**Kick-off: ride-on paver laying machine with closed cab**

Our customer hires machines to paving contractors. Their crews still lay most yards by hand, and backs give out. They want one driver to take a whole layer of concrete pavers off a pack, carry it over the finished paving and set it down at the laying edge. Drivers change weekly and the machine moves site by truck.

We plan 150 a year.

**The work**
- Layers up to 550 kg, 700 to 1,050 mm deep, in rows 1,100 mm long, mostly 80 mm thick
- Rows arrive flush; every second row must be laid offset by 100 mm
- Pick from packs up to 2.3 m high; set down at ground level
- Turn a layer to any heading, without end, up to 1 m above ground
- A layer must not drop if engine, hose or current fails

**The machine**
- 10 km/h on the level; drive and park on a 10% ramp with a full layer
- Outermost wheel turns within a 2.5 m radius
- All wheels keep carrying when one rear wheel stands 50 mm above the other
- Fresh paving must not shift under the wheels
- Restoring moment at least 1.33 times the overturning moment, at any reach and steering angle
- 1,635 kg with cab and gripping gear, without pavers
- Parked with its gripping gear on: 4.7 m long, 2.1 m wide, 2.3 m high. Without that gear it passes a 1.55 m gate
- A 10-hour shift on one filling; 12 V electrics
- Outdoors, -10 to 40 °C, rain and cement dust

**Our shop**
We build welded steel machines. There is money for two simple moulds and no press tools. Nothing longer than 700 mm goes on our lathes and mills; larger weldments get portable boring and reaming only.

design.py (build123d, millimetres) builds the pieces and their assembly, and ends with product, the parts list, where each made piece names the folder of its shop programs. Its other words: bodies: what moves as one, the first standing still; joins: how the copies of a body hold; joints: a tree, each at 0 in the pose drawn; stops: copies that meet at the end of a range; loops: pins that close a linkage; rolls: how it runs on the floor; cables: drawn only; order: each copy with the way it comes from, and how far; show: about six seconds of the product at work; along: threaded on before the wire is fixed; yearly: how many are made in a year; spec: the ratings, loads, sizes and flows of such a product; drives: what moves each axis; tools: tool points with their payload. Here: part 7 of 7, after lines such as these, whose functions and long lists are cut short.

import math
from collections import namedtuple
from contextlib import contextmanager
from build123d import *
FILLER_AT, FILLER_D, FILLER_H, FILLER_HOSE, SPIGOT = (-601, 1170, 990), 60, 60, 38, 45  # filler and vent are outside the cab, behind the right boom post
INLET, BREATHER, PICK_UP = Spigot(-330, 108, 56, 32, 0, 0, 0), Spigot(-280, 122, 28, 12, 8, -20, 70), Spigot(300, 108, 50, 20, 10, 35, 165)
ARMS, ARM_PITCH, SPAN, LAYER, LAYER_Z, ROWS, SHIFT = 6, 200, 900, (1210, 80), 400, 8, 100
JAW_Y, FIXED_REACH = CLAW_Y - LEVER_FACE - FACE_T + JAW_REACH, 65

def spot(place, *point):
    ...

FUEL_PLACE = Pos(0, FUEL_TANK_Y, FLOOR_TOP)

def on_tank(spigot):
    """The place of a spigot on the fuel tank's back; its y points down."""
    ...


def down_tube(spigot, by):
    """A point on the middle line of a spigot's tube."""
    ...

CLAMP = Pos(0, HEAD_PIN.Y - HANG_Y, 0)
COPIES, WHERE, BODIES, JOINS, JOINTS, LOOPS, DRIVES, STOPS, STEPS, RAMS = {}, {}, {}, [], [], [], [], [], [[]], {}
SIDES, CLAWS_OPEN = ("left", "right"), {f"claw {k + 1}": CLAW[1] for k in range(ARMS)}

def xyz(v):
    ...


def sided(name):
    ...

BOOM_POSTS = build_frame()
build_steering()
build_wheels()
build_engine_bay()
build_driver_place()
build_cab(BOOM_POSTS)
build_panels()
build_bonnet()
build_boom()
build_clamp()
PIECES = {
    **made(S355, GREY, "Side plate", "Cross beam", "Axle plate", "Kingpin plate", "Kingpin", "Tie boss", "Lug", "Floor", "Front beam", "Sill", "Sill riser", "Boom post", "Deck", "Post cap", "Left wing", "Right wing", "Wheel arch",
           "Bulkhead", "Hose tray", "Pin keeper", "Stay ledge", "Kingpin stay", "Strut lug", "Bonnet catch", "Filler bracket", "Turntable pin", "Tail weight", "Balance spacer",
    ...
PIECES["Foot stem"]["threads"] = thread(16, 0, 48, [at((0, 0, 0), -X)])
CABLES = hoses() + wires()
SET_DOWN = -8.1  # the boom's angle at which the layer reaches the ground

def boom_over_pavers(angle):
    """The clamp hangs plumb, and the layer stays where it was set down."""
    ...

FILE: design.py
product = {
    "name": "Paver laying machine",
    "yearly": 150,
    "pieces": PIECES,
    "bodies": BODIES,
    "joins": JOINS,
    "joints": JOINTS,
    "stops": STOPS,
    "loops": LOOPS,
    "drives": DRIVES,
    "tools": [{"on": "Clamp beam-1", "at": xyz(spot(CLAMP, 0, JAW_Y + SPAN / 2, LAYER_Z + LAYER[1] / 2)), "payload_kg": 550}],
    "rolls": {"along": [0, -1, 0], "wheels": [[wheel, f"Tyre-{k}"] for k, wheel in enumerate(sided("front wheel") + sided("rear wheel"), 1)]},
    "cables": CABLES,
    "order": STEPS[0],
    "show": [
        {"move": {"lift": 10, "second stage": 8, "hanger": -18, **dict.fromkeys(sided("side bar"), 110)}, "seconds": 1.3},
        {"move": {"steer": 20, "steering wheel": 520, "roll": 400, "rotator": 25}, "seconds": 1.3},
        {"move": {"steer": 0, "steering wheel": 0, "roll": 900, "rotator": 0}, "seconds": 1.2},
        {"move": boom_over_pavers(SET_DOWN), "seconds": 1.2},
        {"move": {**boom_over_pavers(SET_DOWN), **CLAWS_OPEN}, "seconds": 0.5},
        {"move": {**boom_over_pavers(SET_DOWN + 1.1), "push-down": 16}, "seconds": 0.7},
    ],
    "spec": {
        "grams": 1635000,
        "volts": 12,
        # From the tank's inlet to the pick-up's mouth; beyond these fuel, like oil and coolant, runs in hoses and bought units
        "flows": [{"of": "diesel", "bar": 0, "in": xyz(spot(FUEL_PLACE * on_tank(INLET), 0, 0, SPIGOT - 10)), "out": xyz(spot(FUEL_PLACE * on_tank(PICK_UP), *down_tube(PICK_UP, PICK_UP.long + 3))), "bore": 8}],
    },
}
